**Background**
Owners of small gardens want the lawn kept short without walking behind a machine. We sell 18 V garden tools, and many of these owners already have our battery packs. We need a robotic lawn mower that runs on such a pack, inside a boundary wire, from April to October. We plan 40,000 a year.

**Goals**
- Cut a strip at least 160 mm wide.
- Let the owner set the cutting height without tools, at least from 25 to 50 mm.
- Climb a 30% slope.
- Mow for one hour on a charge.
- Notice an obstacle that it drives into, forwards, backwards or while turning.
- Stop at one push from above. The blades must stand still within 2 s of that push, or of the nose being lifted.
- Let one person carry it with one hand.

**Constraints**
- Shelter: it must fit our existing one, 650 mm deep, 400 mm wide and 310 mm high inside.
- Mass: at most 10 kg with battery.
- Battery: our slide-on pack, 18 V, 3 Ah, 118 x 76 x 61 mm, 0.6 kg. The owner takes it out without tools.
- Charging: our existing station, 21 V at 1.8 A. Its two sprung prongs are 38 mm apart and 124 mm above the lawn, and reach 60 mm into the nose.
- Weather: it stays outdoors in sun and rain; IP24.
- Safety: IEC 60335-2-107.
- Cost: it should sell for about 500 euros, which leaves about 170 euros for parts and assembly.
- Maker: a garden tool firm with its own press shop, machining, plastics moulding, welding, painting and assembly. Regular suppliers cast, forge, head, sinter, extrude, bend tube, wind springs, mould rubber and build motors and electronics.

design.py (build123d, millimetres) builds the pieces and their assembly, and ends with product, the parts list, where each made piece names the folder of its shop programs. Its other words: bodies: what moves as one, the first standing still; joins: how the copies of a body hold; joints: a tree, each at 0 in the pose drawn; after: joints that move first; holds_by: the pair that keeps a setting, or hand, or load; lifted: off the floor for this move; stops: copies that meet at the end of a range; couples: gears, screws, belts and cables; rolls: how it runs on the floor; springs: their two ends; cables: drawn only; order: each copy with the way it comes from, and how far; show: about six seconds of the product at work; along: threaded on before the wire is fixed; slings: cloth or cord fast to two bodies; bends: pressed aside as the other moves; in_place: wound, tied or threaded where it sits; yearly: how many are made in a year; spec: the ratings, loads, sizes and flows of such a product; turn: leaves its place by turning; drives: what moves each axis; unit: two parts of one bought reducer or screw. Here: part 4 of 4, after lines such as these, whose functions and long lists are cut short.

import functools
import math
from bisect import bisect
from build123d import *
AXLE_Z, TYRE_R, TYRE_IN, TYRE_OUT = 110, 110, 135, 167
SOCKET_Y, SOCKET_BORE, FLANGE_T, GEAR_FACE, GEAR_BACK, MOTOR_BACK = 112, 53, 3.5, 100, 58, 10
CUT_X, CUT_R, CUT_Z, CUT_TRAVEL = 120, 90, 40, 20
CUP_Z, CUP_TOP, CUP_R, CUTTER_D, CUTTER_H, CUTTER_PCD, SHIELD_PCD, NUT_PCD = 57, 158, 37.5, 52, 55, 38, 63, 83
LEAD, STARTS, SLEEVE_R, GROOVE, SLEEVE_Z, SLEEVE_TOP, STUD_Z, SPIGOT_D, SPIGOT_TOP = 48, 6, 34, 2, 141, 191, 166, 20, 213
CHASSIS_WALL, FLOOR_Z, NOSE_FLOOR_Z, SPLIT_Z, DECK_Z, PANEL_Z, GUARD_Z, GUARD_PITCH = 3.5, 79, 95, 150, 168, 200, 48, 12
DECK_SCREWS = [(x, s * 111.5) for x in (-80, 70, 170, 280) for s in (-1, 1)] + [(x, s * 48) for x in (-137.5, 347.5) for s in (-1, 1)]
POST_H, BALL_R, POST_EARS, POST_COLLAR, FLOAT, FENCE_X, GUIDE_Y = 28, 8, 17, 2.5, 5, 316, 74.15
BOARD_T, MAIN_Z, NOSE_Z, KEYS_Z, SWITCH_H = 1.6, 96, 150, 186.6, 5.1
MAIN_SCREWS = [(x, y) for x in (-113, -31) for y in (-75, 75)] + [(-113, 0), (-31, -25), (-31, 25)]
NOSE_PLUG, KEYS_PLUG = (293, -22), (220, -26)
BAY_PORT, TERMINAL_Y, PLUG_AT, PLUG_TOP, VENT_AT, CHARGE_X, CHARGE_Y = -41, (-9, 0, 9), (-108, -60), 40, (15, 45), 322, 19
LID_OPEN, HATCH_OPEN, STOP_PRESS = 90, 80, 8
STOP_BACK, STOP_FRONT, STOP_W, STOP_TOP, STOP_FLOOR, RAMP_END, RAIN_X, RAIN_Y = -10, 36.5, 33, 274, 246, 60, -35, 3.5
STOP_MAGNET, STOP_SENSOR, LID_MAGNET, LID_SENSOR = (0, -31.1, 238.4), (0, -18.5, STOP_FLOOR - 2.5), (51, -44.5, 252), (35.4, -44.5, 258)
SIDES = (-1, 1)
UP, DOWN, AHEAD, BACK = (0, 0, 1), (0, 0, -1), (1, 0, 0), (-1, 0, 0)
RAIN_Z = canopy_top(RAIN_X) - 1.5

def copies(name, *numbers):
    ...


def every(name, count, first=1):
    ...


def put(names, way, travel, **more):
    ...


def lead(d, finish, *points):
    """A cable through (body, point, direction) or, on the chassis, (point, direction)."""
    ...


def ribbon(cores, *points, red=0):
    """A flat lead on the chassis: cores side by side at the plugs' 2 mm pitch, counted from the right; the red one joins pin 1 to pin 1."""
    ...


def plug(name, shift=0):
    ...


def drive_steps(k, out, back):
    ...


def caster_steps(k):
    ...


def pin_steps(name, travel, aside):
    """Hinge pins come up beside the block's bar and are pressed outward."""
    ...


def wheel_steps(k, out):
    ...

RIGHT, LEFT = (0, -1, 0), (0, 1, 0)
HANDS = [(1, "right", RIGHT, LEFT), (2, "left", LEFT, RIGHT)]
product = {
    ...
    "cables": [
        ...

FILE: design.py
        *[lead(2.2, colour, ((CHARGE_X - 14, s * CHARGE_Y, NOSE_FLOOR_Z + 6.5), BACK), ((280, 12 + 8 * s, 124), (-1, 0.4, 0.3)), ((CUT_X, 80 + 2 * s, 125), BACK), ((0, 70 + 2 * s, 140), BACK), ((-85, 36 + 2 * s, 130), (-1, -0.3, -0.4)), plug("charger", 2 * s))
          for s, colour in zip(SIDES, ("black rubber", "red rubber"))],
        *[lead(4.5, "black rubber", ((-17, s * (MOTOR_BACK + 6), AXLE_Z + 6), (-1, 0, 0.8)), ((-33, s * 36, 134), (0, s, 0)), plug(hand)) for s, hand in zip(SIDES, ("right", "left"))],
        *[lead(3, "black rubber", ((-18, s * (MOTOR_BACK + 12), AXLE_Z + 3), (-1, 0, 0.6)), ((-40, s * 44, 126), (0, s, 0)), plug(hand, s * 13.5)) for s, hand in zip(SIDES, ("right", "left"))],
        *[lead(d, "black rubber", ("carriage", (CUT_X - CUTTER_D / 2, y, 105), (-1, 0, 0.3)), ("carriage", (CUT_X - CUP_R - 1.5, y, 124), UP), ("carriage", (CUT_X - 56, y, 141), BACK),
               ((36 + y, 23 + y, 141), (-0.6, 1, 0)), ((6, 29 + 1.2 * y, 141), (-1, -0.3, 0)), ((-20, 10 + 2 * y, 137), (-1, -0.4, -0.4)), plug("cutter", shift)) for d, y, shift in ((5, 1.6, 0), (3, -2.6, -14))],
        *ribbon(8, ((*NOSE_PLUG, NOSE_Z - 5), DOWN), ((268, -30, 122), (-1, -0.3, 0)), ((232, -52, 146), (-1, -0.5, 0)), ((192, -72, 98), (-1, -0.4, 0)), ((CUT_X, -84, 132), BACK), ((0, -66, 139), BACK), ((-85, -48, 128), (-1, 0, -0.4)), plug("nose"), red=7),
        *ribbon(5, ((*KEYS_PLUG, KEYS_Z - 5), DOWN), ((185, -56, 152), (-1, -0.8, -0.3)), ((CUT_X, -76, 144), BACK), ((66, -66, 146), (-1, 0.3, -0.3)), ((38, -52, 98), (-1, 0.2, 0)), ((0, -40, 143), BACK), ((-85, -24, 130), (-1, 0, -0.4)), plug("keypad")),
        *[lead(1.2, "blue rubber", ("shell", (RAIN_X + 1, s * RAIN_Y, RAIN_Z - 7.5), (1, 0, -0.3)), ("shell", (-24, 2 * s - 8, 244), (0.3, -0.5, -1)), ("shell", (STOP_SENSOR[0] - 7, STOP_SENSOR[1] + 2 * s, STOP_SENSOR[2] - 6), AHEAD)) for s in SIDES],
        lead(2.4, "grey rubber", ("shell", (*LID_SENSOR[:2], LID_SENSOR[2] - 8.5), DOWN), ("shell", (40, -43, 232), (0, 0.2, -1)), ("shell", (20, -28, 218), (-1, 0.6, 0)), ("shell", (STOP_SENSOR[0] + 4, STOP_SENSOR[1], STOP_SENSOR[2] - 8.5), UP)),
        lead(4.5, "grey rubber", ("shell", (*STOP_SENSOR[:2], STOP_SENSOR[2] - 8.5), DOWN), ("shell", (6, -4, 204), (0.4, 0.8, -1)), ((26, 14, 186), (1, 0.2, -0.3)), ((42, -14, 180), RIGHT), ((10, -56, 180), (-1, -0.3, 0)),
             ((-48, -58, 184), (-1, 0, 0.4)), ((-74, -59, 212), (-0.5, 0, 1)), ((-92, -60, 226), BACK), ((*PLUG_AT, DECK_Z + PLUG_TOP), DOWN)),
        lead(3.5, "grey rubber", ((*PLUG_AT, DECK_Z - 8.5), DOWN), ((-90, -66, 143), (1, -0.3, 0)), ((-30, -66, 148), AHEAD), ((-12, -78, 146), RIGHT), ((-30, -90, 141), BACK), ((-74, -82, 128), (-1, 0.4, -0.4)), plug("console"))],
    "order": [
        {"put": ["Tub-1"]}, put(copies("Caster bush", 1, 3), DOWN, 15), put(copies("Caster bush", 2, 4), UP, 15), put(every("Guide rod", 2), UP, 20),
        *[step for k, _, out, back in HANDS for step in drive_steps(k, out, back) + caster_steps(k)],
        put("Carrying handle-1", DOWN, 15), put(every("Handle screw", 4), DOWN, 55),
        put(every("Contact sleeve", 2), UP, 10), put(every("Contact seal", 2), DOWN, 10), put(every("Charging contact", 2), DOWN, 20), put(every("Bonded seal", 2), DOWN, 10), put(every("Contact screw", 2), DOWN, 20), put(every("Ring terminal", 2), UP, 15), put(every("Contact nut", 2), UP, 15),
        put("Nose weight-1", UP, 60), put(every("Weight washer", 2), UP, 10), put(every("Weight screw", 2), UP, 20),
        put("Main board-1", UP, 60), put(every("Main board screw", len(MAIN_SCREWS)), UP, 15),
        {"group": "cutter", "steps": [
            {"put": ["Motor cup-1"]}, put("Motor seal-1", UP, 110), put(["Cutter motor stator-1", "Cutter motor rotor-1"], UP, 120), put(every("Cutter motor screw, thread lock", 4), DOWN, 15), put("Lift nut-1", UP, 25), put(every("Lift nut screw", 4), UP, 15),
            put("Threaded sleeve-1", UP, 34, lead=LEAD, at=[CUT_X, 0, STUD_Z]), put("Wave washer-1", UP, 30)]},
        put("@cutter", UP, 145), put("Bellows-1", DOWN, 60), put("Bellows ring-1", DOWN, 60), put(every("Bellows screw", 6), DOWN, 50), {"put": ["Bellows tie-1"], "in_place": "tied"},
        put("Disc hub-1", DOWN, 20), put("Shaft washer-1", DOWN, 10), put("Shaft screw, thread lock-1", DOWN, 15), put("Hub set screw, thread lock-1", AHEAD, 15), put("Blade shield-1", DOWN, 25), put(every("Shield screw", 4), DOWN, 15),
        {"group": "deck", "steps": [
            {"put": ["Deck-1"]}, put("Keymat-1", DOWN, 20), put("Keypad board-1", DOWN, 45), put(every("Keypad screw", 4), DOWN, 15), put("Keypad foil-1", UP, 10), put("Sensor board-1", DOWN, 15), put(every("Sensor board screw", 4), DOWN, 15),
            put(["Console socket-1", "Membrane vent-1", "Socket seal-1"], UP, 15), put(every("Gland nut", 2), DOWN, 15), put("Battery socket-1", UP, 30), put(every("Battery terminal", 3), UP, 20), put(every("Battery socket screw", 4), UP, 15),
            put(["Main switch-1", "Main switch button-1"], UP, 30), put("Switch nut-1", DOWN, 30), put("Battery hood-1", UP, 20), put(every("Hood screw", 4), UP, 15), put("Collision buffer-1", UP, 15),
            put(every("Shell post", 4), UP, 10), put(every("Post washer", 8), UP, 10), put(every("Post screw", 8), UP, 15)]},
        put("Gasket-1", UP, 10), put("@deck", UP, 70), put(every("Deck screw", len(DECK_SCREWS)), UP, 20), put("Knob seal-1", UP, 15), put("Height knob-1", UP, 15), put("Knob screw-1", UP, 25),
        {"group": "disc", "steps": [{"put": ["Blade disc-1"]}, put(every("Disc insert", 3), UP, 10), put(every("Blade", 3), DOWN, 5), put(every("Blade screw, thread lock", 3), DOWN, 12)]},
        put("@disc", DOWN, 15), put(every("Disc screw, thread lock", 3), DOWN, 15),
        {"group": "console", "steps": [
            {"put": ["Console-1"]}, put(every("Rain electrode", 2), UP, 15), put(["Stop sensor-1", "Lid sensor-1"], DOWN, 25), put(every("Sensor screw", 2), DOWN, 25), put("Stop spring-1", UP, 25),
            {"group": "paddle", "steps": [{"put": ["Stop paddle-1"]}, put("Stop magnet-1", RIGHT, 10)]}, put("@paddle", AHEAD, 60), put("Stop pin-1", RIGHT, 85),
            put("Hinge block-2", DOWN, 15), put(every("Hinge block screw", 4, 5), DOWN, 15), {"put": ["Battery hatch-1"], "path": [[0, 0, -14], [-40, 0, 0]]}, *pin_steps("Hatch pin", 19, -8)]},
        {"group": "shell", "steps": [
            {"put": ["Shell-1"]}, put(every("Post socket", 4) + ["Collision magnet-1", "Hinge block-1"], DOWN, 20), put(every("Post socket screw", 8) + every("Hinge block screw", 4), DOWN, 15),
            {"group": "lid", "steps": [{"put": ["Lid-1"]}, put("Lid magnet-1", DOWN, 15)]}, {"put": ["@lid"], "path": [[-34, 0, 7], [0, 0, 70]]}, put("Lid spring-1", DOWN, 25), *pin_steps("Lid pin", 33, 8), put("@console", UP, 130), put(every("Console screw", 4), DOWN, 15),
            put("Right skirt-1", RIGHT, 40), put("Left skirt-1", LEFT, 40), put(every("Skirt screw", 3), LEFT, 15), put(every("Skirt screw", 3, 4), RIGHT, 15),
            put("Bumper-1", AHEAD, 70), put(every("Bumper screw", 4), BACK, 15), put("Front comb-1", AHEAD, 15), put(copies("Comb screw", 1, 2), BACK, 15),
            put("Rear skirt-1", BACK, 80), put(every("Rear skirt screw", 4), AHEAD, 15), put("Rear comb-1", BACK, 15), put(copies("Comb screw", 3, 4), AHEAD, 15)]},
        put("Battery-1", BACK, 135), put("Battery cap-1", BACK, 50), put("Console plug-1", UP, 15), put("@shell", UP, 200),
        *[step for k, _, out, _ in HANDS for step in wheel_steps(k, out)]],
    "show": [
        {"move": {"stop": STOP_PRESS}, "seconds": 0.3}, {"move": {"lid": LID_OPEN}, "seconds": 0.8}, {"move": {"knob": -100}, "seconds": 0.8}, {"move": {"lid": 0}, "seconds": 0.7}, {"move": {"stop": 0}, "seconds": 0.2},
        {"move": {"roll": 700, "disc": 2880}, "seconds": 2.2, "steady": True}, {"move": {"float.slide": -FLOAT + 1, "disc": 3240}, "seconds": 0.3}, {"move": {"roll": 400, "float.slide": 0, "disc": 4320}, "seconds": 1.2}],
    "spec": {"size": [580, 356, 274], "grams": 8500, "volts": 18, "watts": 43, "ip": 24, "run_hours": 1, "use": "outdoor, wet", "rpm": 3400},
}
